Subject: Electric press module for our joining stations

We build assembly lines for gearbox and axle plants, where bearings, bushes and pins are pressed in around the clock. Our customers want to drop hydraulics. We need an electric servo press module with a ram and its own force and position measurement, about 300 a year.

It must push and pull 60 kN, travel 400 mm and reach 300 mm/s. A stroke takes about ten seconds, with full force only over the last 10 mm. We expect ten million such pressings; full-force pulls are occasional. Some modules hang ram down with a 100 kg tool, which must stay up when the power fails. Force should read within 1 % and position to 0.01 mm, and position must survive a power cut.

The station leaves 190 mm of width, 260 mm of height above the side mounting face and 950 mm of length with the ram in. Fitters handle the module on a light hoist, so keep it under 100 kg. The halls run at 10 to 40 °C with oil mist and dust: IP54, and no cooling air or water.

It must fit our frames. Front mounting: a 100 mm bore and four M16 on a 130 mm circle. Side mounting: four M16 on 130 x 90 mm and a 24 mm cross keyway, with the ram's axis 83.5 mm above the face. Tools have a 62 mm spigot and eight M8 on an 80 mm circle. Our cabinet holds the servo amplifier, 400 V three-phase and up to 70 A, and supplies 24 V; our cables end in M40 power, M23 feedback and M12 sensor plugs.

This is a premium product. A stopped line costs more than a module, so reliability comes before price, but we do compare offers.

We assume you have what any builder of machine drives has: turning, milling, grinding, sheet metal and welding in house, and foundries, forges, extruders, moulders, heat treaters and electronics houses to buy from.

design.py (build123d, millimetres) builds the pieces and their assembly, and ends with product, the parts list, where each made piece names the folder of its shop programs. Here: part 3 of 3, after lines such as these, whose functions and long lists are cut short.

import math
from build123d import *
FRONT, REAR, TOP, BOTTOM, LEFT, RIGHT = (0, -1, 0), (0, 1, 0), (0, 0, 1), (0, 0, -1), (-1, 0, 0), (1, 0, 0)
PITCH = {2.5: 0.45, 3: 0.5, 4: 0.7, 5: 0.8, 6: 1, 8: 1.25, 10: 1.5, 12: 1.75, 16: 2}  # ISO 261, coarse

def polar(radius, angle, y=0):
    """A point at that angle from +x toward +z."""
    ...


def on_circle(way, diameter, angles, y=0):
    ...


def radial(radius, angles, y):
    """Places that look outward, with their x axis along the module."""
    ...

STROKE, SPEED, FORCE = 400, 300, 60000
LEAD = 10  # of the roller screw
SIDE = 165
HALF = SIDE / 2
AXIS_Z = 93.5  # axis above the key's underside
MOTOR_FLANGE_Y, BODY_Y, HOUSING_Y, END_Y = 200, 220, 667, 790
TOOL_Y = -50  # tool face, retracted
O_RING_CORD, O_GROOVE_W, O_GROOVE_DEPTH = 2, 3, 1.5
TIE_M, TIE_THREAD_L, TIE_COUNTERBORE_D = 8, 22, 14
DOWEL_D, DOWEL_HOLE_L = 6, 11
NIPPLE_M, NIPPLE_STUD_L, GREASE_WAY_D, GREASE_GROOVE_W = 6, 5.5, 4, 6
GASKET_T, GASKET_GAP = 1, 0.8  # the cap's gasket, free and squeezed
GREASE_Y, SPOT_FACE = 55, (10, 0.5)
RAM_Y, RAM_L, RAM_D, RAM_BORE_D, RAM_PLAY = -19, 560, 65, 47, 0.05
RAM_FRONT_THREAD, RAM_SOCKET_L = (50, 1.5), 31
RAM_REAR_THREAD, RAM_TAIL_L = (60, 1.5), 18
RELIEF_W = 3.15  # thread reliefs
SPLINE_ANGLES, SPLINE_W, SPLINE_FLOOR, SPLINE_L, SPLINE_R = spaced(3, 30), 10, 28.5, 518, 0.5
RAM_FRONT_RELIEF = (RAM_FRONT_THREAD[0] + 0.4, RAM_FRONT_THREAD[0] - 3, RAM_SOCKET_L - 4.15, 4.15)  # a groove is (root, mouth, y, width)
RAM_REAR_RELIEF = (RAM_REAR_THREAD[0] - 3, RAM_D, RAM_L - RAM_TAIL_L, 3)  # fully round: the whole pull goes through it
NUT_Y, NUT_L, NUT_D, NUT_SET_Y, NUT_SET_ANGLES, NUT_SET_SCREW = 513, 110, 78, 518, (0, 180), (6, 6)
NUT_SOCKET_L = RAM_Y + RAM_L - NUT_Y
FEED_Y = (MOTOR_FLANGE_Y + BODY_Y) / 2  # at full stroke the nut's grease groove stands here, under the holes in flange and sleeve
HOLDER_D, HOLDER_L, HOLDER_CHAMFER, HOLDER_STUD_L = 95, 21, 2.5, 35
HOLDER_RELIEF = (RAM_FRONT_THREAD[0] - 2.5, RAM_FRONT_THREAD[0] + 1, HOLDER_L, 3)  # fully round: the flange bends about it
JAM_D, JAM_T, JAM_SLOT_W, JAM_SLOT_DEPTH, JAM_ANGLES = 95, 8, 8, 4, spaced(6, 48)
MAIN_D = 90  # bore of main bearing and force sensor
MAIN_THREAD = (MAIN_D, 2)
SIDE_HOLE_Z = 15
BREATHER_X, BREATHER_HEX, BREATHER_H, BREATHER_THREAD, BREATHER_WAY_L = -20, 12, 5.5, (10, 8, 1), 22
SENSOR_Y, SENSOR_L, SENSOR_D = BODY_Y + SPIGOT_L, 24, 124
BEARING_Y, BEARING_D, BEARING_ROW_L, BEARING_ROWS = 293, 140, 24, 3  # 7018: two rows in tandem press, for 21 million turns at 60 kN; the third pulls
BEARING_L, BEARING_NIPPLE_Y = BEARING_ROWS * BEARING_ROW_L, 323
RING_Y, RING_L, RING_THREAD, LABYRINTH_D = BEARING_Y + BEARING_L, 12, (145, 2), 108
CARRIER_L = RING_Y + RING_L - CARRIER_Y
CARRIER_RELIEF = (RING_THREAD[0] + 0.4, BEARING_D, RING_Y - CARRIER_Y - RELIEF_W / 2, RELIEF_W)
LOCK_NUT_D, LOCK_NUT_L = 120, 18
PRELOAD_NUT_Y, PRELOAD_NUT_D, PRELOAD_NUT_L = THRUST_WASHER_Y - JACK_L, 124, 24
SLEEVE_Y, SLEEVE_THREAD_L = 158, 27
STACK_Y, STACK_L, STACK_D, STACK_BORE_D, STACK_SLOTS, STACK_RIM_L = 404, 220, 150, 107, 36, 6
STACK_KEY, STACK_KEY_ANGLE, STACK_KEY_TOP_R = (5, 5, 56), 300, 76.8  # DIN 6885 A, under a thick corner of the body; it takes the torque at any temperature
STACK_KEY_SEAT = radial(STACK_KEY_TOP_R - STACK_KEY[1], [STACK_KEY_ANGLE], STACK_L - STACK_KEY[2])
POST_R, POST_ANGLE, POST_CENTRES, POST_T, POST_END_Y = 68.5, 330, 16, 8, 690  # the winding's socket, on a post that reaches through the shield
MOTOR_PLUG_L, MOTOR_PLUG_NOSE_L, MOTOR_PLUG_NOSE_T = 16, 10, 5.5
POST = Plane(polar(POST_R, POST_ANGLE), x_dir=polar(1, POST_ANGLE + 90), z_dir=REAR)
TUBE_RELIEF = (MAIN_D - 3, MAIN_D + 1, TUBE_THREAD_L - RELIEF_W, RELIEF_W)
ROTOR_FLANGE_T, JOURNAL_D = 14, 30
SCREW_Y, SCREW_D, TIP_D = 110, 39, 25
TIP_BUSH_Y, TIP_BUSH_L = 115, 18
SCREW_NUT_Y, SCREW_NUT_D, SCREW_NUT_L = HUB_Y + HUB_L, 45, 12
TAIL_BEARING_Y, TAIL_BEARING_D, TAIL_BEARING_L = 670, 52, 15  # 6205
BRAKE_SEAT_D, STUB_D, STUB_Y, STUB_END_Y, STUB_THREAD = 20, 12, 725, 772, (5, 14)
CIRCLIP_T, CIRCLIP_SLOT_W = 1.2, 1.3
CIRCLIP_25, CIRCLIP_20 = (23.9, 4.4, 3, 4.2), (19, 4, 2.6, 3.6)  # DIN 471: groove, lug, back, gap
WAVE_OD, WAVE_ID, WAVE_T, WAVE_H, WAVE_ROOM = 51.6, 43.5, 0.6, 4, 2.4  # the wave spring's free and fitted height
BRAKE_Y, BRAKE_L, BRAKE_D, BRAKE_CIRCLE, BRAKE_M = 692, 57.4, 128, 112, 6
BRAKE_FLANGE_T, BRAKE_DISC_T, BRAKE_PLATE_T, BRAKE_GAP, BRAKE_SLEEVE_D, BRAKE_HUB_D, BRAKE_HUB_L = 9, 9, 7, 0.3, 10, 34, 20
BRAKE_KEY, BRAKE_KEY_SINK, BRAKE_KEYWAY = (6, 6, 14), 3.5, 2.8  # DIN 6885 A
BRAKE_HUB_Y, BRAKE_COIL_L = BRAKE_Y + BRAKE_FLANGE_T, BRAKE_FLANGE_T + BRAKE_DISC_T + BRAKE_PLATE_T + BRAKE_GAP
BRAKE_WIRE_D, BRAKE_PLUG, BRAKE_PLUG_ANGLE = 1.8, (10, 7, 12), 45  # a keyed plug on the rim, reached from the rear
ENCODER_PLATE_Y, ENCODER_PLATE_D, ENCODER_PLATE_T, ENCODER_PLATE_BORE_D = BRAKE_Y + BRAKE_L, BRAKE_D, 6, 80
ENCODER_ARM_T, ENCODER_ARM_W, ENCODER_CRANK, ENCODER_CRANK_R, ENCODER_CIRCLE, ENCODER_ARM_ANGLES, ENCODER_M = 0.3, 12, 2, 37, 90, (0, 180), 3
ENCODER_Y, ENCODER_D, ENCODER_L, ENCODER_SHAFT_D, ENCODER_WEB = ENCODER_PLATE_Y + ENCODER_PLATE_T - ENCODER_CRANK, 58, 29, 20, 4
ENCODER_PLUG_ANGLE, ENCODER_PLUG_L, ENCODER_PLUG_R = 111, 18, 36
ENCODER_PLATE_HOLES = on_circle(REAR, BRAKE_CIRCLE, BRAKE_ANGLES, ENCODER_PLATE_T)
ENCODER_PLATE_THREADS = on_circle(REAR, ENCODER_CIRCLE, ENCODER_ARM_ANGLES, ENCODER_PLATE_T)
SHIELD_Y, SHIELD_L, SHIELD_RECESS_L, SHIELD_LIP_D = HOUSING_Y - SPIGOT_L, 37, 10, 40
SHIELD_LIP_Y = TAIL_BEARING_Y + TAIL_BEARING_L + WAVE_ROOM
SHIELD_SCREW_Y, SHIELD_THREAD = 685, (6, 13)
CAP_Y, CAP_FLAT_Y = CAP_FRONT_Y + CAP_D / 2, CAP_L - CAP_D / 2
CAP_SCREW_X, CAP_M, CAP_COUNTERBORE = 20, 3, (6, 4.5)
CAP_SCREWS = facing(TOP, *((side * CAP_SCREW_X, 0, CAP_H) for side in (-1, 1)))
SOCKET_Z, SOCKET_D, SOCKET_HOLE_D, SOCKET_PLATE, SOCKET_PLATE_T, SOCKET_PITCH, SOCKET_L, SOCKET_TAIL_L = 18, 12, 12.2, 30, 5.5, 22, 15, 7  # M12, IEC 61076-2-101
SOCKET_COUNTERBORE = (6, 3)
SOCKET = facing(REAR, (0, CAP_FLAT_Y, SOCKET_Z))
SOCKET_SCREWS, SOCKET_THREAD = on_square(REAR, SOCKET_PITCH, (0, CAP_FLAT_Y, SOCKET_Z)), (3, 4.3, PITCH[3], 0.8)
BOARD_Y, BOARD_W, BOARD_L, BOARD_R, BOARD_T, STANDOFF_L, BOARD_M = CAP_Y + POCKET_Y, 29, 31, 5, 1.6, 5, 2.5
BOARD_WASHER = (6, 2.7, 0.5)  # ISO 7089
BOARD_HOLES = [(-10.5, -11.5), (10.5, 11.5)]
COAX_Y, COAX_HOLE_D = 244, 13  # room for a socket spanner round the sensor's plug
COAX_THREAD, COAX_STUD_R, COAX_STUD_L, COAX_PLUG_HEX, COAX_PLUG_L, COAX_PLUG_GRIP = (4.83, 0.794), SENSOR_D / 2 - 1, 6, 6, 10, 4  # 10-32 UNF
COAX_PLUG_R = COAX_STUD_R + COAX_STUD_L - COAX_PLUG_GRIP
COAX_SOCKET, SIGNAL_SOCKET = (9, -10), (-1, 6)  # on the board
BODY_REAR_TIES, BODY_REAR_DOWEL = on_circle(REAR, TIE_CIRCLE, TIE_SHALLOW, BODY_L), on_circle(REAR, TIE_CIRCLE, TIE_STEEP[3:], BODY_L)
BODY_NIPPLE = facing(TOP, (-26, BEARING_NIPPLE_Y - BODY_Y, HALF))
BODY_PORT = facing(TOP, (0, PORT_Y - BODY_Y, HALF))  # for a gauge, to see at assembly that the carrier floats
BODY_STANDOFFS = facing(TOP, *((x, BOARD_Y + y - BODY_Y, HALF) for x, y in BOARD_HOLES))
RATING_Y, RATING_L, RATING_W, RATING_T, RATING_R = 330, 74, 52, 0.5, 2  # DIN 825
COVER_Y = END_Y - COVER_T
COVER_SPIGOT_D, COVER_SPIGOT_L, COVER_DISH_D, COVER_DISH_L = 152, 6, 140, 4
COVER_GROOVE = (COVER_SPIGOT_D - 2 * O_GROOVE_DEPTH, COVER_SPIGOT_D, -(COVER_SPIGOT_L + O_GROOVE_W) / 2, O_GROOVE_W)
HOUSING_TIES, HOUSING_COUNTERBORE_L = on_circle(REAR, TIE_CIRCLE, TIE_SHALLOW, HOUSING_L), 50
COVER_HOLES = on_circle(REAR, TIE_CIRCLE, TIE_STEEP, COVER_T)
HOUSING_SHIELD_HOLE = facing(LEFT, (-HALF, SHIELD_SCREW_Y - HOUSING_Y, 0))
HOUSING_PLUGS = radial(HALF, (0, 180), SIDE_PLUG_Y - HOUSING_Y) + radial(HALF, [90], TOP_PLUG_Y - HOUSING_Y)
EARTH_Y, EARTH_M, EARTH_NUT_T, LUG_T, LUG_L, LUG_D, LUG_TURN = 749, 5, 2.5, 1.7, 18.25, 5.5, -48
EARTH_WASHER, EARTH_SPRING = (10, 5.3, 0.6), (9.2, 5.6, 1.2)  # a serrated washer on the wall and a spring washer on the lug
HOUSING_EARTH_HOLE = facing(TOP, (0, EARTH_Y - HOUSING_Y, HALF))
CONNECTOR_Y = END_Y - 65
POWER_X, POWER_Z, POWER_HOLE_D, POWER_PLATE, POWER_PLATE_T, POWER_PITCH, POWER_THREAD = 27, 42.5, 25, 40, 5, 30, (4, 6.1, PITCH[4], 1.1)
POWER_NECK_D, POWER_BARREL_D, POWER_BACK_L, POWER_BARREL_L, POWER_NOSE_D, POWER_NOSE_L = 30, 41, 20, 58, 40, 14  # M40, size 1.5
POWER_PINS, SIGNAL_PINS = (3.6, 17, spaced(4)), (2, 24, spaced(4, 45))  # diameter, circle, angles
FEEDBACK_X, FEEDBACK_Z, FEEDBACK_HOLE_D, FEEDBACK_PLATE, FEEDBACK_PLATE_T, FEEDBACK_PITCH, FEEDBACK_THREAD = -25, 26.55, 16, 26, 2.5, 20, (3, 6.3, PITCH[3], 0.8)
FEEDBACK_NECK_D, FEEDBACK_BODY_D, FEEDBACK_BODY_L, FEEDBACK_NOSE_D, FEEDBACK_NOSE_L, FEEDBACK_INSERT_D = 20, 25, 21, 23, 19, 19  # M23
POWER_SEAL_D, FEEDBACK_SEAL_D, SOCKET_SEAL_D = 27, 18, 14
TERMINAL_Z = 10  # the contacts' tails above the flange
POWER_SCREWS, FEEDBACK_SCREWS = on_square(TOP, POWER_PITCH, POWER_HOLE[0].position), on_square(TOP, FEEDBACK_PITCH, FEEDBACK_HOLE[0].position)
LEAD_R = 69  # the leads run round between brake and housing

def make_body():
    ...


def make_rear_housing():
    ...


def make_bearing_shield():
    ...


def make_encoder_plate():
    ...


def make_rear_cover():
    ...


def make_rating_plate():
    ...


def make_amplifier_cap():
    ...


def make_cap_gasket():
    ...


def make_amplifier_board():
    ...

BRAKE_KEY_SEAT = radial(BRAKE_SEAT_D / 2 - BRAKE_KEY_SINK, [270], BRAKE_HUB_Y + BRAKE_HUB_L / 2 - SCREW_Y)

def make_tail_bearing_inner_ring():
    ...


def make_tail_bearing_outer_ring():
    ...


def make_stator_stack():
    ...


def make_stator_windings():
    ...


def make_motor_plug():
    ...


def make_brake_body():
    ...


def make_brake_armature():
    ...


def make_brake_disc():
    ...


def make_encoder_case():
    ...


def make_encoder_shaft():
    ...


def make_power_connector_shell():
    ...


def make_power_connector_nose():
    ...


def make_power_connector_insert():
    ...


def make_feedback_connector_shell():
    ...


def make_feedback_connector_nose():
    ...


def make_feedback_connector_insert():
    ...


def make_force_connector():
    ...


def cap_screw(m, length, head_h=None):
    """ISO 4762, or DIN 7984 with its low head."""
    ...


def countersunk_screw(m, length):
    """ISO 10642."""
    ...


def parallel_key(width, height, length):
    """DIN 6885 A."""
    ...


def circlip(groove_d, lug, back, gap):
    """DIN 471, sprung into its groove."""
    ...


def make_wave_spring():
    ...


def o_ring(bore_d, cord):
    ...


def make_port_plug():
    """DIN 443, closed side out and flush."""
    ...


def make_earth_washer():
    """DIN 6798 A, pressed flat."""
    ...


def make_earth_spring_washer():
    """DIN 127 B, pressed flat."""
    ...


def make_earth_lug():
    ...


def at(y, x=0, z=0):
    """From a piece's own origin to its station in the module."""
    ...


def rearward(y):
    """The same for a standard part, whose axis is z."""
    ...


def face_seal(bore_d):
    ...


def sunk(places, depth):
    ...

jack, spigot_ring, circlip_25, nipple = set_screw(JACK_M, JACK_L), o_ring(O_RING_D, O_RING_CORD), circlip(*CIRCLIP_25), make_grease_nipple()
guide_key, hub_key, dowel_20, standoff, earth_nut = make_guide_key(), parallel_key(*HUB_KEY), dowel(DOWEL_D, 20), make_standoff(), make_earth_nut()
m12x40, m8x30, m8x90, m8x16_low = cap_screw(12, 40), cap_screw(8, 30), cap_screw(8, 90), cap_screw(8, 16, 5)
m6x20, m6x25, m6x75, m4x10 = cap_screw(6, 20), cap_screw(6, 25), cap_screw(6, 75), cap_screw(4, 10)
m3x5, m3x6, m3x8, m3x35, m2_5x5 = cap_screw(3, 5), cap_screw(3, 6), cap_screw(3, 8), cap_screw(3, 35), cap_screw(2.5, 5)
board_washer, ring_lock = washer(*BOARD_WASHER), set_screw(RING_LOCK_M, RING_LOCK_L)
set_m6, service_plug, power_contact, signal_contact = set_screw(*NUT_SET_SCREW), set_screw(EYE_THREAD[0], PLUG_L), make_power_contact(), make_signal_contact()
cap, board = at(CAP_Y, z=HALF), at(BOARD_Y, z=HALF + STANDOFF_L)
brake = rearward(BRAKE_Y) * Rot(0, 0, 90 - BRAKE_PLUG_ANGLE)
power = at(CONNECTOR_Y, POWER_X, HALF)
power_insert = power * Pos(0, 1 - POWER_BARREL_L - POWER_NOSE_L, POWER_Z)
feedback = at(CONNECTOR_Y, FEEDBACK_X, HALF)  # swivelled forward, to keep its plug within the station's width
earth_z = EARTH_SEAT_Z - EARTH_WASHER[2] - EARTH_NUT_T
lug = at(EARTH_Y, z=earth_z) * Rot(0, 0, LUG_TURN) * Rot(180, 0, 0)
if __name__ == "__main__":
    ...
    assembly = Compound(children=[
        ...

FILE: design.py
        *[rearward(y) * circlip_25 for y in (TIP_BUSH_Y - CIRCLIP_SLOT_W, TAIL_BEARING_Y + TAIL_BEARING_L)],  # Circlip
        at(BODY_Y) * make_body(),  # Body-1
        at(STACK_Y) * make_stator_stack(),  # Stator stack-1
        at(STACK_Y) * make_stator_windings(),  # Stator windings-1
        at(STACK_Y) * STACK_KEY_SEAT[0] * parallel_key(*STACK_KEY),  # Stator key-1
        at(POST_END_Y) * POST.location * make_motor_plug(),  # Motor plug-1
        at(BODY_Y) * BODY_NIPPLE[0] * nipple,  # Grease nipple-2
        at(BODY_Y) * BODY_PORT[0] * make_port_plug(),  # Port plug-1
        at(0) * radial(HALF, [0], RATING_Y)[0] * make_rating_plate(),  # Rating plate-1
        at(BODY_Y) * sunk(BODY_REAR_DOWEL, DOWEL_HOLE_L - 1)[0] * dowel_20,  # Dowel-2
        at(HOUSING_Y) * make_rear_housing(),  # Rear housing-1
        *[at(HOUSING_Y) * place * m8x90 for place in sunk(HOUSING_TIES, HOUSING_COUNTERBORE_L)],  # Housing screw

        *[at(HOUSING_Y) * place * service_plug for place in HOUSING_PLUGS],  # Service plug
        at(SHIELD_Y) * make_bearing_shield(),  # Bearing shield-1
        at(HOUSING_Y) * HOUSING_SHIELD_HOLE[0] * countersunk_screw(SHIELD_THREAD[0], 16),  # Shield screw-1
        at(TAIL_BEARING_Y) * make_tail_bearing_outer_ring(),  # Tail bearing outer ring-1
        at(TAIL_BEARING_Y) * make_tail_bearing_inner_ring(),  # Tail bearing inner ring-1
        at(SHIELD_LIP_Y - (WAVE_ROOM + WAVE_H) / 2) * make_wave_spring(),  # Wave spring-1
        brake * make_brake_body(),  # Brake body-1
        brake * make_brake_armature(),  # Brake armature-1
        rearward(BRAKE_Y) * make_brake_disc(),  # Brake disc-1
        at(SCREW_Y) * BRAKE_KEY_SEAT[0] * parallel_key(*BRAKE_KEY),  # Brake key-1
        rearward(BRAKE_HUB_Y + BRAKE_HUB_L) * circlip(*CIRCLIP_20),  # Brake circlip-1
        at(ENCODER_PLATE_Y) * make_encoder_plate(),  # Encoder plate-1
        *[at(ENCODER_PLATE_Y) * place * m6x75 for place in ENCODER_PLATE_HOLES],  # Brake screw
        at(ENCODER_Y) * make_encoder_case(),  # Encoder case-1
        at(ENCODER_Y) * make_encoder_shaft(),  # Encoder shaft-1
        rearward(STUB_END_Y + ENCODER_WEB) * cap_screw(STUB_THREAD[0], 16),  # Encoder centre screw-1
        *[at(ENCODER_PLATE_Y + ENCODER_ARM_T) * place * m3x5 for place in ENCODER_PLATE_THREADS],  # Encoder arm screw
        at(HOUSING_Y) * HOUSING_EARTH_HOLE[0] * countersunk_screw(EARTH_M, 16),  # Earth stud-1
        at(EARTH_Y, z=earth_z + EARTH_NUT_T) * make_earth_washer(),  # Earth washer-1
        *[at(EARTH_Y, z=z) * earth_nut for z in (earth_z, earth_z - LUG_T - EARTH_SPRING[2] - EARTH_NUT_T)],  # Earth nut
        at(EARTH_Y, z=earth_z - LUG_T - EARTH_SPRING[2]) * make_earth_spring_washer(),  # Earth spring washer-1
        lug * make_earth_lug(),  # Earth lug-1
        rearward(COVER_Y - COVER_SPIGOT_L / 2) * o_ring(COVER_GROOVE[0], O_RING_CORD),  # Cover seal-1
        at(COVER_Y) * make_rear_cover(),  # Rear cover-1
        *[at(COVER_Y) * place * m8x16_low for place in COVER_HOLES],  # Cover screw
        power * make_power_connector_shell(),  # Power connector shell-1
        power * Pos(0, -POWER_BARREL_L, POWER_Z) * make_power_connector_nose(),  # Power connector nose-1
        power_insert * make_power_connector_insert(),  # Power connector insert-1
        *[power_insert * place * power_contact for place in on_circle(FRONT, *POWER_PINS[1:], 2)],  # Power contact
        *[power_insert * place * signal_contact for place in on_circle(FRONT, *SIGNAL_PINS[1:], 2)],  # Signal contact
        power * face_seal(POWER_SEAL_D),  # Power connector seal-1
        *[at(HOUSING_Y, z=POWER_PLATE_T) * place * m4x10 for place in POWER_SCREWS],  # Power connector screw
        feedback * make_feedback_connector_shell(),  # Feedback connector shell-1
        feedback * Pos(0, -FEEDBACK_BODY_L, FEEDBACK_Z) * make_feedback_connector_nose(),  # Feedback connector nose-1
        feedback * Pos(0, -FEEDBACK_BODY_L, FEEDBACK_Z) * make_feedback_connector_insert(),  # Feedback connector insert-1
        feedback * face_seal(FEEDBACK_SEAL_D),  # Feedback connector seal-1
        *[at(HOUSING_Y, z=FEEDBACK_PLATE_T) * place * m3x8 for place in FEEDBACK_SCREWS],  # Feedback connector screw
        *[at(BODY_Y) * place * standoff for place in BODY_STANDOFFS],  # Standoff
        board * make_amplifier_board(),  # Amplifier board-1
        *[board * Pos(x, y, BOARD_T) * board_washer for x, y in BOARD_HOLES],  # Board washer
        *[board * Pos(x, y, BOARD_T + BOARD_WASHER[2]) * m2_5x5 for x, y in BOARD_HOLES],  # Board screw
        cap * Pos(0, 0, (GASKET_GAP - GASKET_T) / 2) * make_cap_gasket(),  # Cap gasket-1
        cap * make_amplifier_cap(),  # Amplifier cap-1
        *[cap * place * m3x35 for place in sunk(CAP_SCREWS, CAP_COUNTERBORE[1])],  # Cap screw
        cap * SOCKET[0] * make_force_connector(),  # Force connector-1
        cap * SOCKET[0] * face_seal(SOCKET_SEAL_D),  # Force connector seal-1
        *[cap * place * m3x6 for place in sunk(SOCKET_SCREWS, SOCKET_COUNTERBORE[1] - SOCKET_PLATE_T)],  # Force connector screw
    ])

    BLUE = "#1a76cc paint"
    C45, CRMO, BRONZE, NBR = "steel C45", "alloy steel 42CrMo4", "phosphor bronze", "rubber NBR"
    ROLLER_SCREW = "planetary roller screw 39 x 10, thread 495 long, 150 kN, ends machined, nut with grease holes"
    STATOR = "frameless servo motor stator 150 x 220, 400 V, 70 A, 115 N m intermittent, 135 N m peak, 1800 rpm, with thermistor, key seat and socket"
    MAIN_BEARING = "matched set of three angular contact ball bearings 7018, 40 degrees, tandem and back to back, 90 x 140 x 72, with grease groove, C 94 kN, 480 kN static thrust"
    TAIL_BEARING = "deep groove ball bearing 6205, 25 x 52 x 15, greased for life"
    BRAKE = "spring-applied brake 16 N m, 24 V, bore 20, 128 x 57.4, with flange and plug"
    ENCODER = "absolute multi-turn encoder 58, hollow shaft 12, 19 bit a turn, 4096 turns, 8 V"
    POWER = "angled power connector M40, swivelling, 4 + 4 pins, 630 V, 75 A"
    FEEDBACK = "angled signal connector M23, swivelling, 12 pins"

    def copies(name, count):
        return [f"{name}-{k + 1}" for k in range(count)]

    def made(material, finish, **more):
        return {"material": material, "finish": finish, **more}

    def bought(name, material, finish, grams, **more):
        return {"bought": name, "material": material, "finish": finish, "grams": grams, **more}

    def thread(male, d, pitch, start, end):
        """Along y between two numbers, or between two points."""
        start, end = ([0, p, 0] if isinstance(p, (int, float)) else list(p) for p in (start, end))
        return {"male": male, "d": d, "pitch": pitch, "from": start, "to": end}

    def stud(d, pitch, length):
        return thread(True, d, pitch, (0, 0, 0), (0, 0, -length))

    made_pieces = {
        "Head": made(C45, BLUE),  # its flange face, foot and seats are masked and stay bare
        "Centring collar": made(C45, "bright steel"),
        "Wiper": made(NBR, "black rubber"),
        "Guide bush": made(BRONZE, "bronze"),
        "Guide key": made(BRONZE, "bronze"),
        "Stop buffer": made(NBR, "#6b3a1a rubber"),
        "Ram": made(CRMO, "ground steel", threads=[thread(False, *RAM_FRONT_THREAD, 0, RAM_FRONT_RELIEF[2]), thread(True, *RAM_REAR_THREAD, RAM_REAR_RELIEF[2] + RAM_REAR_RELIEF[3], RAM_L)]),
        "Ram buffer": made(NBR, "#6b3a1a rubber"),
        "Slotted nut": made(CRMO, "bright steel", threads=[thread(False, *RAM_FRONT_THREAD, 0, JAM_T)]),
        "Tool holder": made(CRMO, "grey steel", threads=[thread(True, *RAM_FRONT_THREAD, HOLDER_L + HOLDER_RELIEF[3], HOLDER_L + HOLDER_STUD_L)]),
        "Motor flange": made(C45, BLUE),
        "Preload sleeve": made(CRMO, "steel", threads=[thread(True, *MAIN_THREAD, 0, SLEEVE_THREAD_L)]),
        "Preload nut": made(CRMO, "steel", threads=[thread(False, *MAIN_THREAD, 0, PRELOAD_NUT_L)]),
        "Bearing carrier": made(CRMO, "steel", threads=[thread(False, *RING_THREAD, CARRIER_RELIEF[2] + RELIEF_W, CARRIER_L)]),
        "Bearing ring": made(C45, "steel", threads=[thread(True, *RING_THREAD, 0, RING_L)]),
        "Labyrinth spacer": made(CRMO, "steel"),
        "Rotor tube": made(CRMO, "steel", threads=[thread(True, *MAIN_THREAD, 0, TUBE_RELIEF[2])]),
        "Rotor flange": made(CRMO, "steel"),
        "Tip bush": made(BRONZE, "bronze"),
        "Body": made("aluminium 6063-T6", BLUE),
        "Rating plate": made("aluminium 5052-H32", "aluminium"),
        "Rear housing": made("aluminium 6063-T6", BLUE),
        "Bearing shield": made("aluminium 6061-T6", "aluminium"),
        "Encoder plate": made("aluminium 5052-H32", "aluminium"),
        "Rear cover": made("aluminium 5052-H32", BLUE),
        "Amplifier board": made("FR4", "green"),
        "Cap gasket": made(NBR, "black rubber"),
        "Amplifier cap": made("aluminium 6061-T6", BLUE),
    }
    bought_pieces = {
        "Roller screw": bought(ROLLER_SCREW, "bearing steel 100Cr6", "ground steel", 5150, threads=[
            thread(True, JOURNAL_D, 1.5, SCREW_NUT_Y - SCREW_Y, TAIL_BEARING_Y - SCREW_Y), thread(False, STUB_THREAD[0], PITCH[STUB_THREAD[0]], STUB_END_Y - SCREW_Y, STUB_END_Y - SCREW_Y - STUB_THREAD[1])]),
        "Roller nut": bought(ROLLER_SCREW, "bearing steel 100Cr6", "grey steel", 2300, threads=[
            thread(False, *RAM_REAR_THREAD, NUT_SOCKET_L - RAM_TAIL_L + 1, NUT_SOCKET_L), *(thread(False, 6, 1, polar(NUT_D / 2, a, NUT_SET_Y - NUT_Y), polar(RAM_D / 2, a, NUT_SET_Y - NUT_Y)) for a in NUT_SET_ANGLES)]),
        "Stator stack": bought(STATOR, "laminated silicon steel, copper in the slots", "steel", 11600),
        "Stator windings": bought(STATOR, "copper, potted", "copper", 1900),
        "Magnet ring": bought("frameless servo motor rotor 105 x 220, bore 95, 12 poles, banded", "neodymium magnets, glass fibre band", "nickel", 2310),
        "Main bearing outer ring": bought(MAIN_BEARING, "bearing steel 100Cr6", "ground steel", 2175),
        "Main bearing inner ring": bought(MAIN_BEARING, "bearing steel 100Cr6", "ground steel", 2025),
        "Tail bearing outer ring": bought(TAIL_BEARING, "bearing steel 100Cr6", "ground steel", 65),
        "Tail bearing inner ring": bought(TAIL_BEARING, "bearing steel 100Cr6", "ground steel", 63),
        "Wave spring": bought("wave spring washer for bearing 6205, 51.6 x 43.5 x 0.6, 4 high, 100 N at 2.4", "spring steel", "bright steel", 2.85, flexible=True),
        "Force sensor": bought("piezoelectric load washer 124 x 90 x 24, load faces 110 x 90, 400 kN, 4 pC/N", "quartz in stainless steel", "stainless steel", 900, threads=[
            thread(True, *COAX_THREAD, *(polar(r, 90, COAX_Y - SENSOR_Y) for r in (COAX_STUD_R + COAX_STUD_L, SENSOR_D / 2)))]),
        "Sensor plug": bought("coaxial plug 10-32 UNF, hexagon 6, on a low-noise PTFE lead", "stainless steel", "stainless steel", 1.3, threads=[thread(False, *COAX_THREAD, (0, 0, 0), (0, 0, COAX_PLUG_GRIP))]),
        "Motor plug": bought("latching motor plug, keyed, 3 + 2 crimp contacts, 630 V, 75 A peak", "PA6-GF30 V0", "black plastic", 9),
        "Main lock nut": bought("precision shaft lock nut M90x2, 120 x 18, with radial locking screws", CRMO, "blackened steel", 620, threads=[thread(False, *MAIN_THREAD, 0, LOCK_NUT_L)]),
        "Thrust washer": bought("hardened bearing washer LS 90120, 90 x 120 x 6.5", "bearing steel 100Cr6", "ground steel", 250),
        "Screw lock nut": bought("precision shaft lock nut M30x1.5, 45 x 12, with radial locking screws", CRMO, "blackened steel", 75, threads=[thread(False, JOURNAL_D, 1.5, 0, SCREW_NUT_L)]),
        "Brake body": bought(BRAKE, "mild steel S235", "zinc steel", 2574),
        "Brake armature": bought(BRAKE, "mild steel S235", "nitrided grey steel", 626),
        "Brake disc": bought(BRAKE, "steel hub, aluminium disc with linings", "black linings", 255),
        "Encoder case": bought(ENCODER, "aluminium", "black anodised", 150),
        "Encoder shaft": bought(ENCODER, "stainless steel", "stainless steel", 45),
        "Power connector shell": bought(POWER, "zinc", BLUE, 300),
        "Power connector nose": bought(POWER, "zinc", "nickel", 25),
        "Power connector insert": bought(POWER, "PA6-GF30 V0", "#4a1414 plastic", 12),
        "Power contact": bought(POWER, "brass", "silver", 1.4),
        "Signal contact": bought(POWER, "brass", "gold", 0.4),
        "Feedback connector shell": bought(FEEDBACK, "zinc", BLUE, 75),
        "Feedback connector nose": bought(FEEDBACK, "zinc", "nickel", 15),
        "Feedback connector insert": bought(FEEDBACK, "PBT-GF30 V0", "#b09a60 plastic", 4),
        "Force connector": bought("flange connector M12 A, 8 pins, 30 V, 2 A, with plug lead", "brass", "nickel", 35),
        "Grease nipple": bought("grease nipple M6, DIN 71412 A, straight", "zinc steel", "zinc steel", 3.1, threads=[stud(NIPPLE_M, 1, NIPPLE_STUD_L)]),
        "Breather": bought("sintered bronze breather M10x1, hexagon 12", "brass", "brass", 8, threads=[stud(BREATHER_THREAD[0], BREATHER_THREAD[2], 6)]),
        "Port plug": bought("cup plug DIN 443, 10 x 4", "steel DC01", BLUE, 1.2),
        "Feed nipple": bought("funnel grease nipple DIN 3405 D, drive-in shank 5", "zinc steel", "zinc steel", 1),
        "Hub key": bought("parallel key DIN6885 A 8 x 7 x 25, steel C45", C45, "bright steel", 10.24),
        "Brake key": bought("parallel key DIN6885 A 6 x 6 x 14, steel C45", C45, "bright steel", 3.59),
        "Stator key": bought("parallel key DIN6885 A 5 x 5 x 56, steel C45", C45, "bright steel", 10.7),
        "Circlip": bought("shaft circlip DIN 471 25 x 1.2, groove 23.9 x 1.3", "spring steel", "blackened spring steel", 1.838, flexible=True),
        "Brake circlip": bought("shaft circlip DIN 471 20 x 1.2, groove 19 x 1.3", "spring steel", "blackened spring steel", 1.308, flexible=True),
        "Standoff": bought("male-female hexagon standoff M2.5 x 5 + 6, 5 across flats, brass", "brass", "brass", 1, threads=[
            stud(BOARD_M, PITCH[BOARD_M], 6), thread(False, BOARD_M, PITCH[BOARD_M], (0, 0, STANDOFF_L), (0, 0, STANDOFF_L - 3.5))]),
        "Earth lug": bought("bare ring terminal 6 mm2, M5", "copper, tinned", "tin", 2.2),
        "Earth washer": bought("serrated lock washer M5, DIN 6798 A, 5.3 x 10 x 0.6", "spring steel", "zinc steel", 0.25),
        "Earth spring washer": bought("spring lock washer M5, DIN 127 B, 5.1 x 9.2 x 1.2", "zinc steel", "zinc steel", 0.364),
        "Cover screw": bought("low head socket cap screw DIN 7984 M8x16", "steel 8.8", BLUE, 10, threads=[stud(TIE_M, PITCH[TIE_M], 16)]),
        "O-ring": {"bought": "ORING 151x2"},
        "Cover seal": {"bought": "ORING 149x2"},
        "Power connector seal": {"bought": "ORING 27x1.5"},
        "Feedback connector seal": {"bought": "ORING 18x1.5"},
        "Force connector seal": {"bought": "ORING 14x1.5"},
        "Dowel": {"bought": "ISO2338 6x20"},
        "Long dowel": {"bought": "ISO2338 6x40"},
        "Sensor pin": {"bought": "ISO2338 4x10"},
        # Cap screws are class 12.9. Threads in ram, rotor and carrier get thread locker, those through the housing's wall sealant; neither is drawn
        "Head screw": {"bought": "ISO4762 M12x40", "finish": BLUE},
        "Body screw": {"bought": "ISO4762 M8x30"},
        "Housing screw": {"bought": "ISO4762 M8x90"},
        "Guide screw": {"bought": "ISO4762 M6x20"},
        "Rotor screw": {"bought": "ISO4762 M6x25"},
        "Brake screw": {"bought": "ISO4762 M6x75"},
        "Encoder centre screw": {"bought": "ISO4762 M5x16"},
        "Encoder arm screw": {"bought": "ISO4762 M3x5"},
        "Power connector screw": {"bought": "ISO4762 M4x10", "finish": BLUE},
        "Feedback connector screw": {"bought": "ISO4762 M3x8", "finish": BLUE},
        "Force connector screw": {"bought": "ISO4762 M3x6"},
        "Cap screw": {"bought": "ISO4762 M3x35", "finish": BLUE},
        "Board screw": {"bought": "ISO4762 M2.5x5"},
        "Board washer": {"bought": "ISO7089 M2.5"},
        "Shield screw": {"bought": "ISO10642 M6x16", "finish": BLUE},
        "Earth stud": {"bought": "ISO10642 M5x16", "finish": BLUE},
        "Earth nut": {"bought": "ISO4035 M5"},
        "Ring lock screw": {"bought": "ISO4026 M4x4"},
        "Jack screw": {"bought": "ISO4026 M8x25"},
        "Nut set screw": {"bought": "ISO4026 M6x6"},
        "Service plug": {"bought": "ISO4026 M8x8", "finish": BLUE},
    }

    def put(names, way=None, travel=30):
        return {"put": [names] if isinstance(names, str) else names, **({"from": list(way), "travel": travel} if way else {})}

    def group(name, *steps):
        return {"group": name, "steps": list(steps)}

    def under_elbow(name, places, lift):
        """A connector's screws come in sideways under its elbow, then down."""
        return [{"put": [copy], "path": [[0, 0, lift], [0, math.copysign(90, place.position.Y - CONNECTOR_Y + HOUSING_Y), 0]]} for copy, place in zip(copies(name, 4), places)]

    def wire(d, finish, *points):
        """Points are (x, y, z) from the axis, each with its direction."""
        return {"d": d, "finish": finish, "through": [["frame", [p[0], p[1], p[2] + AXIS_Z], list(way)] for p, way in points]}

    def motor_lead(d, finish, place, y):
        """From its place across the motor plug, round the brake at station y and up into the power connector."""
        start = POST.from_local_coords((place, 0, POST_END_Y + MOTOR_PLUG_L))
        first = POST_ANGLE - 360 + math.degrees((place + y - start.Y) / LEAD_R)
        return wire(d, finish, (tuple(start), REAR), *((polar(LEAD_R, angle, y), polar(1, angle + 90)) for angle in (first, 25, 60)), ((POWER_X, y, HALF - 9), TOP), ((POWER_X, y, HALF + TERMINAL_Z), TOP))

    def brake_lead(finish, side):
        """From the brake's plug in a bight to the power connector."""
        radius, y, x = BRAKE_D / 2 + 3, BRAKE_Y + BRAKE_L - 2, POWER_X - 1.2 * side
        start, turn, back = BRAKE_PLUG_ANGLE - side, BRAKE_PLUG_ANGLE + 10, BRAKE_PLUG_ANGLE + 21 + side
        return wire(BRAKE_WIRE_D, finish, (polar(radius, start, y), REAR), (polar(radius, turn, y + 12 + 1.2 * side), polar(1, turn + 90)), (polar(radius, back, y), FRONT),
                    ((x, CONNECTOR_Y + 10, HALF - 9), TOP), ((x, CONNECTOR_Y + 10, HALF + TERMINAL_Z), TOP))

    lug_way = Vector(1, 0, 0).rotate(Axis.Z, LUG_TURN)
    lug_end = Vector(0, EARTH_Y, earth_z - LUG_D / 2) + lug_way * LUG_L
    earth_rise = lug_end + lug_way * 12
    board_z = HALF + STANDOFF_L + BOARD_T

    product = {
        "name": "Servo press joining module, 60 kN, 400 mm stroke",
        "yearly": 300,
        "pieces": {**{name: {"folder": name.lower().replace(" ", "_"), **piece} for name, piece in made_pieces.items()}, **bought_pieces},
        "bodies": {
            "frame": ["Head-1"],
            "ram": ["Ram-1", "Ram buffer-1", "Slotted nut-1", "Tool holder-1", "Roller nut-1", *copies("Nut set screw", 2)],
            "rotor": ["Rotor tube-1", "Magnet ring-1", "Labyrinth spacer-1", "Main bearing inner ring-1", "Main lock nut-1", "Rotor flange-1", *copies("Rotor screw", 12), "Roller screw-1", *copies("Hub key", 2),
                      "Screw lock nut-1", "Tip bush-1", *copies("Circlip", 2), "Tail bearing inner ring-1", "Brake disc-1", "Brake key-1", "Brake circlip-1", "Encoder shaft-1", "Encoder centre screw-1"],
        },
        "joins": [
            ["Centring collar-1", "Head-1", "press"], ["Wiper-1", "Centring collar-1", "press"], *([key, "Guide bush-1", "press"] for key in copies("Guide key", 3)),
            ["Stop buffer-1", "Guide bush-1", "press"], ["Ram buffer-1", "Slotted nut-1", "press"], ["Dowel-1", "Head-1", "press"], ["Dowel-2", "Body-1", "press"], ["Long dowel-1", "Motor flange-1", "press"],
            ["Stator stack-1", "Body-1", "press"],  # it drops into the heated body, which shrinks on
            ["Magnet ring-1", "Rotor tube-1", "glue"], ["Main bearing inner ring-1", "Rotor tube-1", "press"], ["Tail bearing inner ring-1", "Roller screw-1", "press"],
            ["Motor plug-1", "Stator windings-1", "snap"], ["Feed nipple-1", "Motor flange-1", "press"], ["Sensor pin-1", "Motor flange-1", "press"],
            ["Port plug-1", "Body-1", "press"], ["Rating plate-1", "Body-1", "glue"],
            *([clip, "Roller screw-1", "snap"] for clip in (*copies("Circlip", 2), "Brake circlip-1")),
            # The parts of each connector come latched together, and its elbow swivels to bare the screws
            *([f"{unit} connector insert-1", f"{unit} connector {piece}-1", "press"] for unit in ("Power", "Feedback") for piece in ("shell", "nose")),
            *([contact, "Power connector insert-1", "press"] for contact in (*copies("Power contact", 4), *copies("Signal contact", 4))),
        ],
        "joints": [
            {"name": "stroke", "type": "slide", "on": "frame", "moves": "ram", "at": [0, GREASE_Y, AXIS_Z], "axis": FRONT, "range": [0, STROKE]},
            {"name": "rotor", "type": "hinge", "on": "frame", "moves": "rotor", "at": [0, BEARING_Y + BEARING_L / 2, AXIS_Z], "axis": REAR},
        ],
        "couples": [{"follows": "rotor", "drive": "stroke", "ratio": 360 / LEAD, "between": ["Roller screw-1", "Roller nut-1"], "unit": True}],
        # At 85 % efficiency 115 N m give 61 kN and 135 N m give 72 kN; 1800 rpm give 300 mm/s.
        # The rated force is that of a pressing stroke, not a continuous one
        "drives": [{"joint": "stroke", "by": ["Stator stack-1", "Magnet ring-1"], "rated": FORCE, "peak": 70000, "speed": SPEED, "brake": True}],
        "tools": [{"on": "Tool holder-1", "at": [0, TOOL_Y, AXIS_Z], "payload_kg": 100}],
        # Supply rails; all come from the cabinet, whose stop circuit, buffered for 0.2 s, first brakes with the motor (6 mm from full speed), then drops the brake and, once it holds, takes the torque off.
        #   400 V three-phase, 70 A peak, from the servo amplifier: power connector -> leads U, V, W (6 mm2) -> motor plug -> stator; earth -> stud in the rear housing
        #   24 V, 1.25 A, from the amplifier's brake output: power connector -> two leads -> plug -> brake coil
        #   thermistor input of the amplifier: power connector -> twin lead -> motor plug -> thermistor in the winding
        #   8 V, 0.15 A, from the amplifier's encoder input: feedback connector -> shielded cable -> encoder
        #   24 V, 40 mA, from the evaluation unit: force connector -> six-core lead -> amplifier board J1, which makes +5 V and -5 V of it; force sensor -> coaxial lead -> J2
        "cables": [
            motor_lead(4.5, "black rubber", -8, CONNECTOR_Y + 5.5),
            motor_lead(4.5, "brown rubber", -2.5, CONNECTOR_Y),
            motor_lead(4.5, "grey rubber", 3, CONNECTOR_Y - 5.5),
            motor_lead(2.5, "white rubber", 8, CONNECTOR_Y - 9.5),
            wire(3.8, "green rubber", (tuple(lug_end), tuple(lug_way)), ((earth_rise.X, earth_rise.Y, lug_end.Z + 12), TOP), ((earth_rise.X, earth_rise.Y, HALF + TERMINAL_Z), TOP)),
            brake_lead("red rubber", 1),
            brake_lead("blue rubber", -1),
            wire(4.5, "grey rubber", (polar(ENCODER_PLUG_R, ENCODER_PLUG_ANGLE, ENCODER_Y + ENCODER_PLUG_L), polar(1, ENCODER_PLUG_ANGLE)), (polar(LEAD_R - 16, ENCODER_PLUG_ANGLE, ENCODER_Y + ENCODER_PLUG_L), polar(1, ENCODER_PLUG_ANGLE)),
                 (polar(LEAD_R, ENCODER_PLUG_ANGLE, ENCODER_Y + ENCODER_PLUG_L - 16), FRONT), (polar(LEAD_R, ENCODER_PLUG_ANGLE, CONNECTOR_Y + 15), FRONT),
                 ((FEEDBACK_X, CONNECTOR_Y - 1, HALF - 1), TOP), ((FEEDBACK_X, CONNECTOR_Y - 1, HALF + TERMINAL_Z), TOP)),
            wire(1.4, "black rubber", ((0, COAX_Y, COAX_PLUG_R + COAX_PLUG_L), TOP), ((0, COAX_Y, board_z + 3), TOP), ((COAX_SOCKET[0] / 2, (COAX_Y + BOARD_Y + COAX_SOCKET[1]) / 2, board_z + 8), (COAX_SOCKET[0], BOARD_Y + COAX_SOCKET[1] - COAX_Y, 0)),
                 ((COAX_SOCKET[0], BOARD_Y + COAX_SOCKET[1], board_z + 3), BOTTOM), ((COAX_SOCKET[0], BOARD_Y + COAX_SOCKET[1], board_z), BOTTOM)),
            wire(2.4, "grey rubber", ((SIGNAL_SOCKET[0], BOARD_Y + SIGNAL_SOCKET[1], board_z), TOP), ((SIGNAL_SOCKET[0], BOARD_Y + SIGNAL_SOCKET[1], board_z + 2), TOP), ((0, CAP_Y + CAP_FLAT_Y - SOCKET_TAIL_L, HALF + SOCKET_Z), REAR)),
        ],
        "order": [
            put("Body-1"),
            group("stator", put(["Stator stack-1", "Stator windings-1"]), put("Stator key-1", polar(1, STACK_KEY_ANGLE), 10)),
            put("@stator", REAR, 310),
            group("spindle",
                  put(["Roller screw-1", "Roller nut-1"]),
                  put("Tip bush-1", FRONT), put("Circlip-1", FRONT, 10),
                  put("Ram-1", FRONT, 440),
                  put("Nut set screw-1", RIGHT, 12), put("Nut set screw-2", LEFT, 12),
                  put("Hub key-1", RIGHT, 10), put("Hub key-2", LEFT, 10)),
            group("carrier", put("Bearing carrier-1"), put("Preload sleeve-1", REAR, 225)),
            group("flange", put("Motor flange-1"), put("O-ring-1", FRONT, 10), put("O-ring-2", REAR, 10), put("Long dowel-1", FRONT, 35), put("Breather-1", TOP, 10), put("Feed nipple-1", RIGHT), put("Sensor pin-1", REAR, 10)),
            group("cartridge",
                  put("Rotor tube-1"),
                  put("Magnet ring-1", FRONT, 360), put("Labyrinth spacer-1", FRONT, 110), put("Bearing ring-1", FRONT, 110),
                  put(["Main bearing inner ring-1", "Main bearing outer ring-1"], FRONT, 100), put("Main lock nut-1", FRONT, 25),
                  put("@carrier", FRONT, 110), put("Ring lock screw-1", RIGHT, 10), put("Ring lock screw-2", LEFT, 10),
                  put("Force sensor-1", FRONT, 100), put("@flange", FRONT, 80),
                  put("Thrust washer-1", FRONT, 40), put("Preload nut-1", FRONT, 35), put(copies("Jack screw", 12), FRONT),
                  put("@spindle", FRONT, 600),
                  put("Rotor flange-1", REAR, 150), put(copies("Rotor screw", 12), REAR), put("Screw lock nut-1", REAR, 120),
                  put(["Tail bearing inner ring-1", "Tail bearing outer ring-1"], REAR, 110), put("Circlip-2", REAR, 90), put("Brake key-1", BOTTOM, 10)),
            put("@cartridge", FRONT, 560),  # upright, on four guide rods in the body's tie threads, which keep the magnets off the stator; the rods are a fixture
            put(copies("Body screw", 4), FRONT, 45),
            group("guide", put("Guide bush-1"), *(put(key, polar(1, angle), 15) for key, angle in zip(copies("Guide key", 3), SPLINE_ANGLES)), put("Stop buffer-1", REAR, 10)),
            group("collar", put("Centring collar-1"), put("Wiper-1", REAR, 25)),
            group("head",
                  put("Head-1"), put("Dowel-1", REAR, 120), put("@guide", REAR, 205), put(copies("Guide screw", 6), REAR, 120),
                  put("@collar", FRONT, 20), put("Grease nipple-1", TOP, 25)),
            put("@head", FRONT, 225),
            put(copies("Head screw", 4), REAR, 45),
            group("holder", put("Tool holder-1"), put("Slotted nut-1", REAR, 40), put("Ram buffer-1", REAR, 40)),
            put("@holder", FRONT),
            put("Dowel-2", REAR, 15),
            group("shield", put("Bearing shield-1"), put("O-ring-4", REAR), put("O-ring-3", FRONT, 40), put("Wave spring-1", FRONT, 65)),
            group("rear",  # the power connector comes with its leads, their two plugs and the earth lug, which pass through its hole
                  put("Rear housing-1"), put("Earth stud-1", TOP, 20), put("Earth washer-1", BOTTOM, 12), put("Earth nut-1", BOTTOM, 12),
                  put("Power connector seal-1", TOP, 10),
                  put(["Power connector shell-1", "Power connector nose-1", "Power connector insert-1", *copies("Power contact", 4), *copies("Signal contact", 4)], TOP),
                  *under_elbow("Power connector screw", POWER_SCREWS, 10.5),
                  put("Earth lug-1", BOTTOM, 12), put("Earth spring washer-1", BOTTOM, 12), put("Earth nut-2", BOTTOM, 12),
                  put("@shield", FRONT, 35), put("Shield screw-1", LEFT, 20)),
            put("@rear", REAR, 150),
            put(copies("Housing screw", 4), REAR, 145),
            put("Motor plug-1", REAR, 110),
            put(["Brake body-1", "Brake armature-1", "Brake disc-1"], REAR, 100), put("Brake circlip-1", REAR, 70),
            put("Encoder plate-1", REAR, 45), put(copies("Brake screw", 3), REAR, 115),
            put(["Encoder case-1", "Encoder shaft-1"], REAR, 40), put("Encoder centre screw-1", REAR), put(copies("Encoder arm screw", 2), REAR, 45),
            put("Feedback connector seal-1", TOP, 10),
            put(["Feedback connector shell-1", "Feedback connector nose-1", "Feedback connector insert-1"], TOP),
            *under_elbow("Feedback connector screw", FEEDBACK_SCREWS, 8.2),
            put("Service plug-1", RIGHT, 10), put("Service plug-2", LEFT, 10), put("Service plug-3", TOP, 10),
            group("cover", put("Rear cover-1"), put("Cover seal-1", FRONT, 10)), put("@cover", REAR, 15), put(copies("Cover screw", 4), REAR, 20),
            put("Sensor plug-1", TOP, 25), put(copies("Standoff", 2), TOP, 10), put("Amplifier board-1", TOP, 10), put(copies("Board washer", 2), TOP, 10), put(copies("Board screw", 2), TOP, 10),
            group("cap", put("Amplifier cap-1"), put("Force connector seal-1", REAR, 10), put("Force connector-1", REAR, 10), put(copies("Force connector screw", 4), REAR, 12)),
            put("Cap gasket-1", TOP, 15), put("@cap", TOP, 15), put(copies("Cap screw", 2), TOP, 45),
            put("Grease nipple-2", TOP, 10), put("Port plug-1", TOP, 10), put("Rating plate-1", RIGHT, 10),
        ],
        "show": [{"move": {"stroke": 340}, "seconds": 1.9}, {"move": {"stroke": STROKE}, "seconds": 1.6, "steady": True}, {"move": {"stroke": STROKE}, "seconds": 0.4}, {"move": {"stroke": 0}, "seconds": 2.2}],
        "stands": False,
        "mounted": ["Head-1"],
        "spec": {
            "size": [SIDE, 845, None],
            "grams": 95000,
            "volts": 400,
            "ip": 54,
            "loads": [{"on": "Tool holder-1", "newtons": FORCE, "way": way, "at": [0, TOOL_Y, AXIS_Z]} for way in (REAR, FRONT)],
            "flows": [{"of": "grease", "bar": 2, "in": [MAIN_D / 2 + 10, FEED_Y, AXIS_Z - SIDE_HOLE_Z], "out": [0, FEED_Y, AXIS_Z + SCREW_D / 2 + 2], "open": {"stroke": STROKE}, "bore": 3}],
            "mates": [["Head-1", "PCD 130"], ["Tool holder-1", "PCD 80"]],
        },
    }
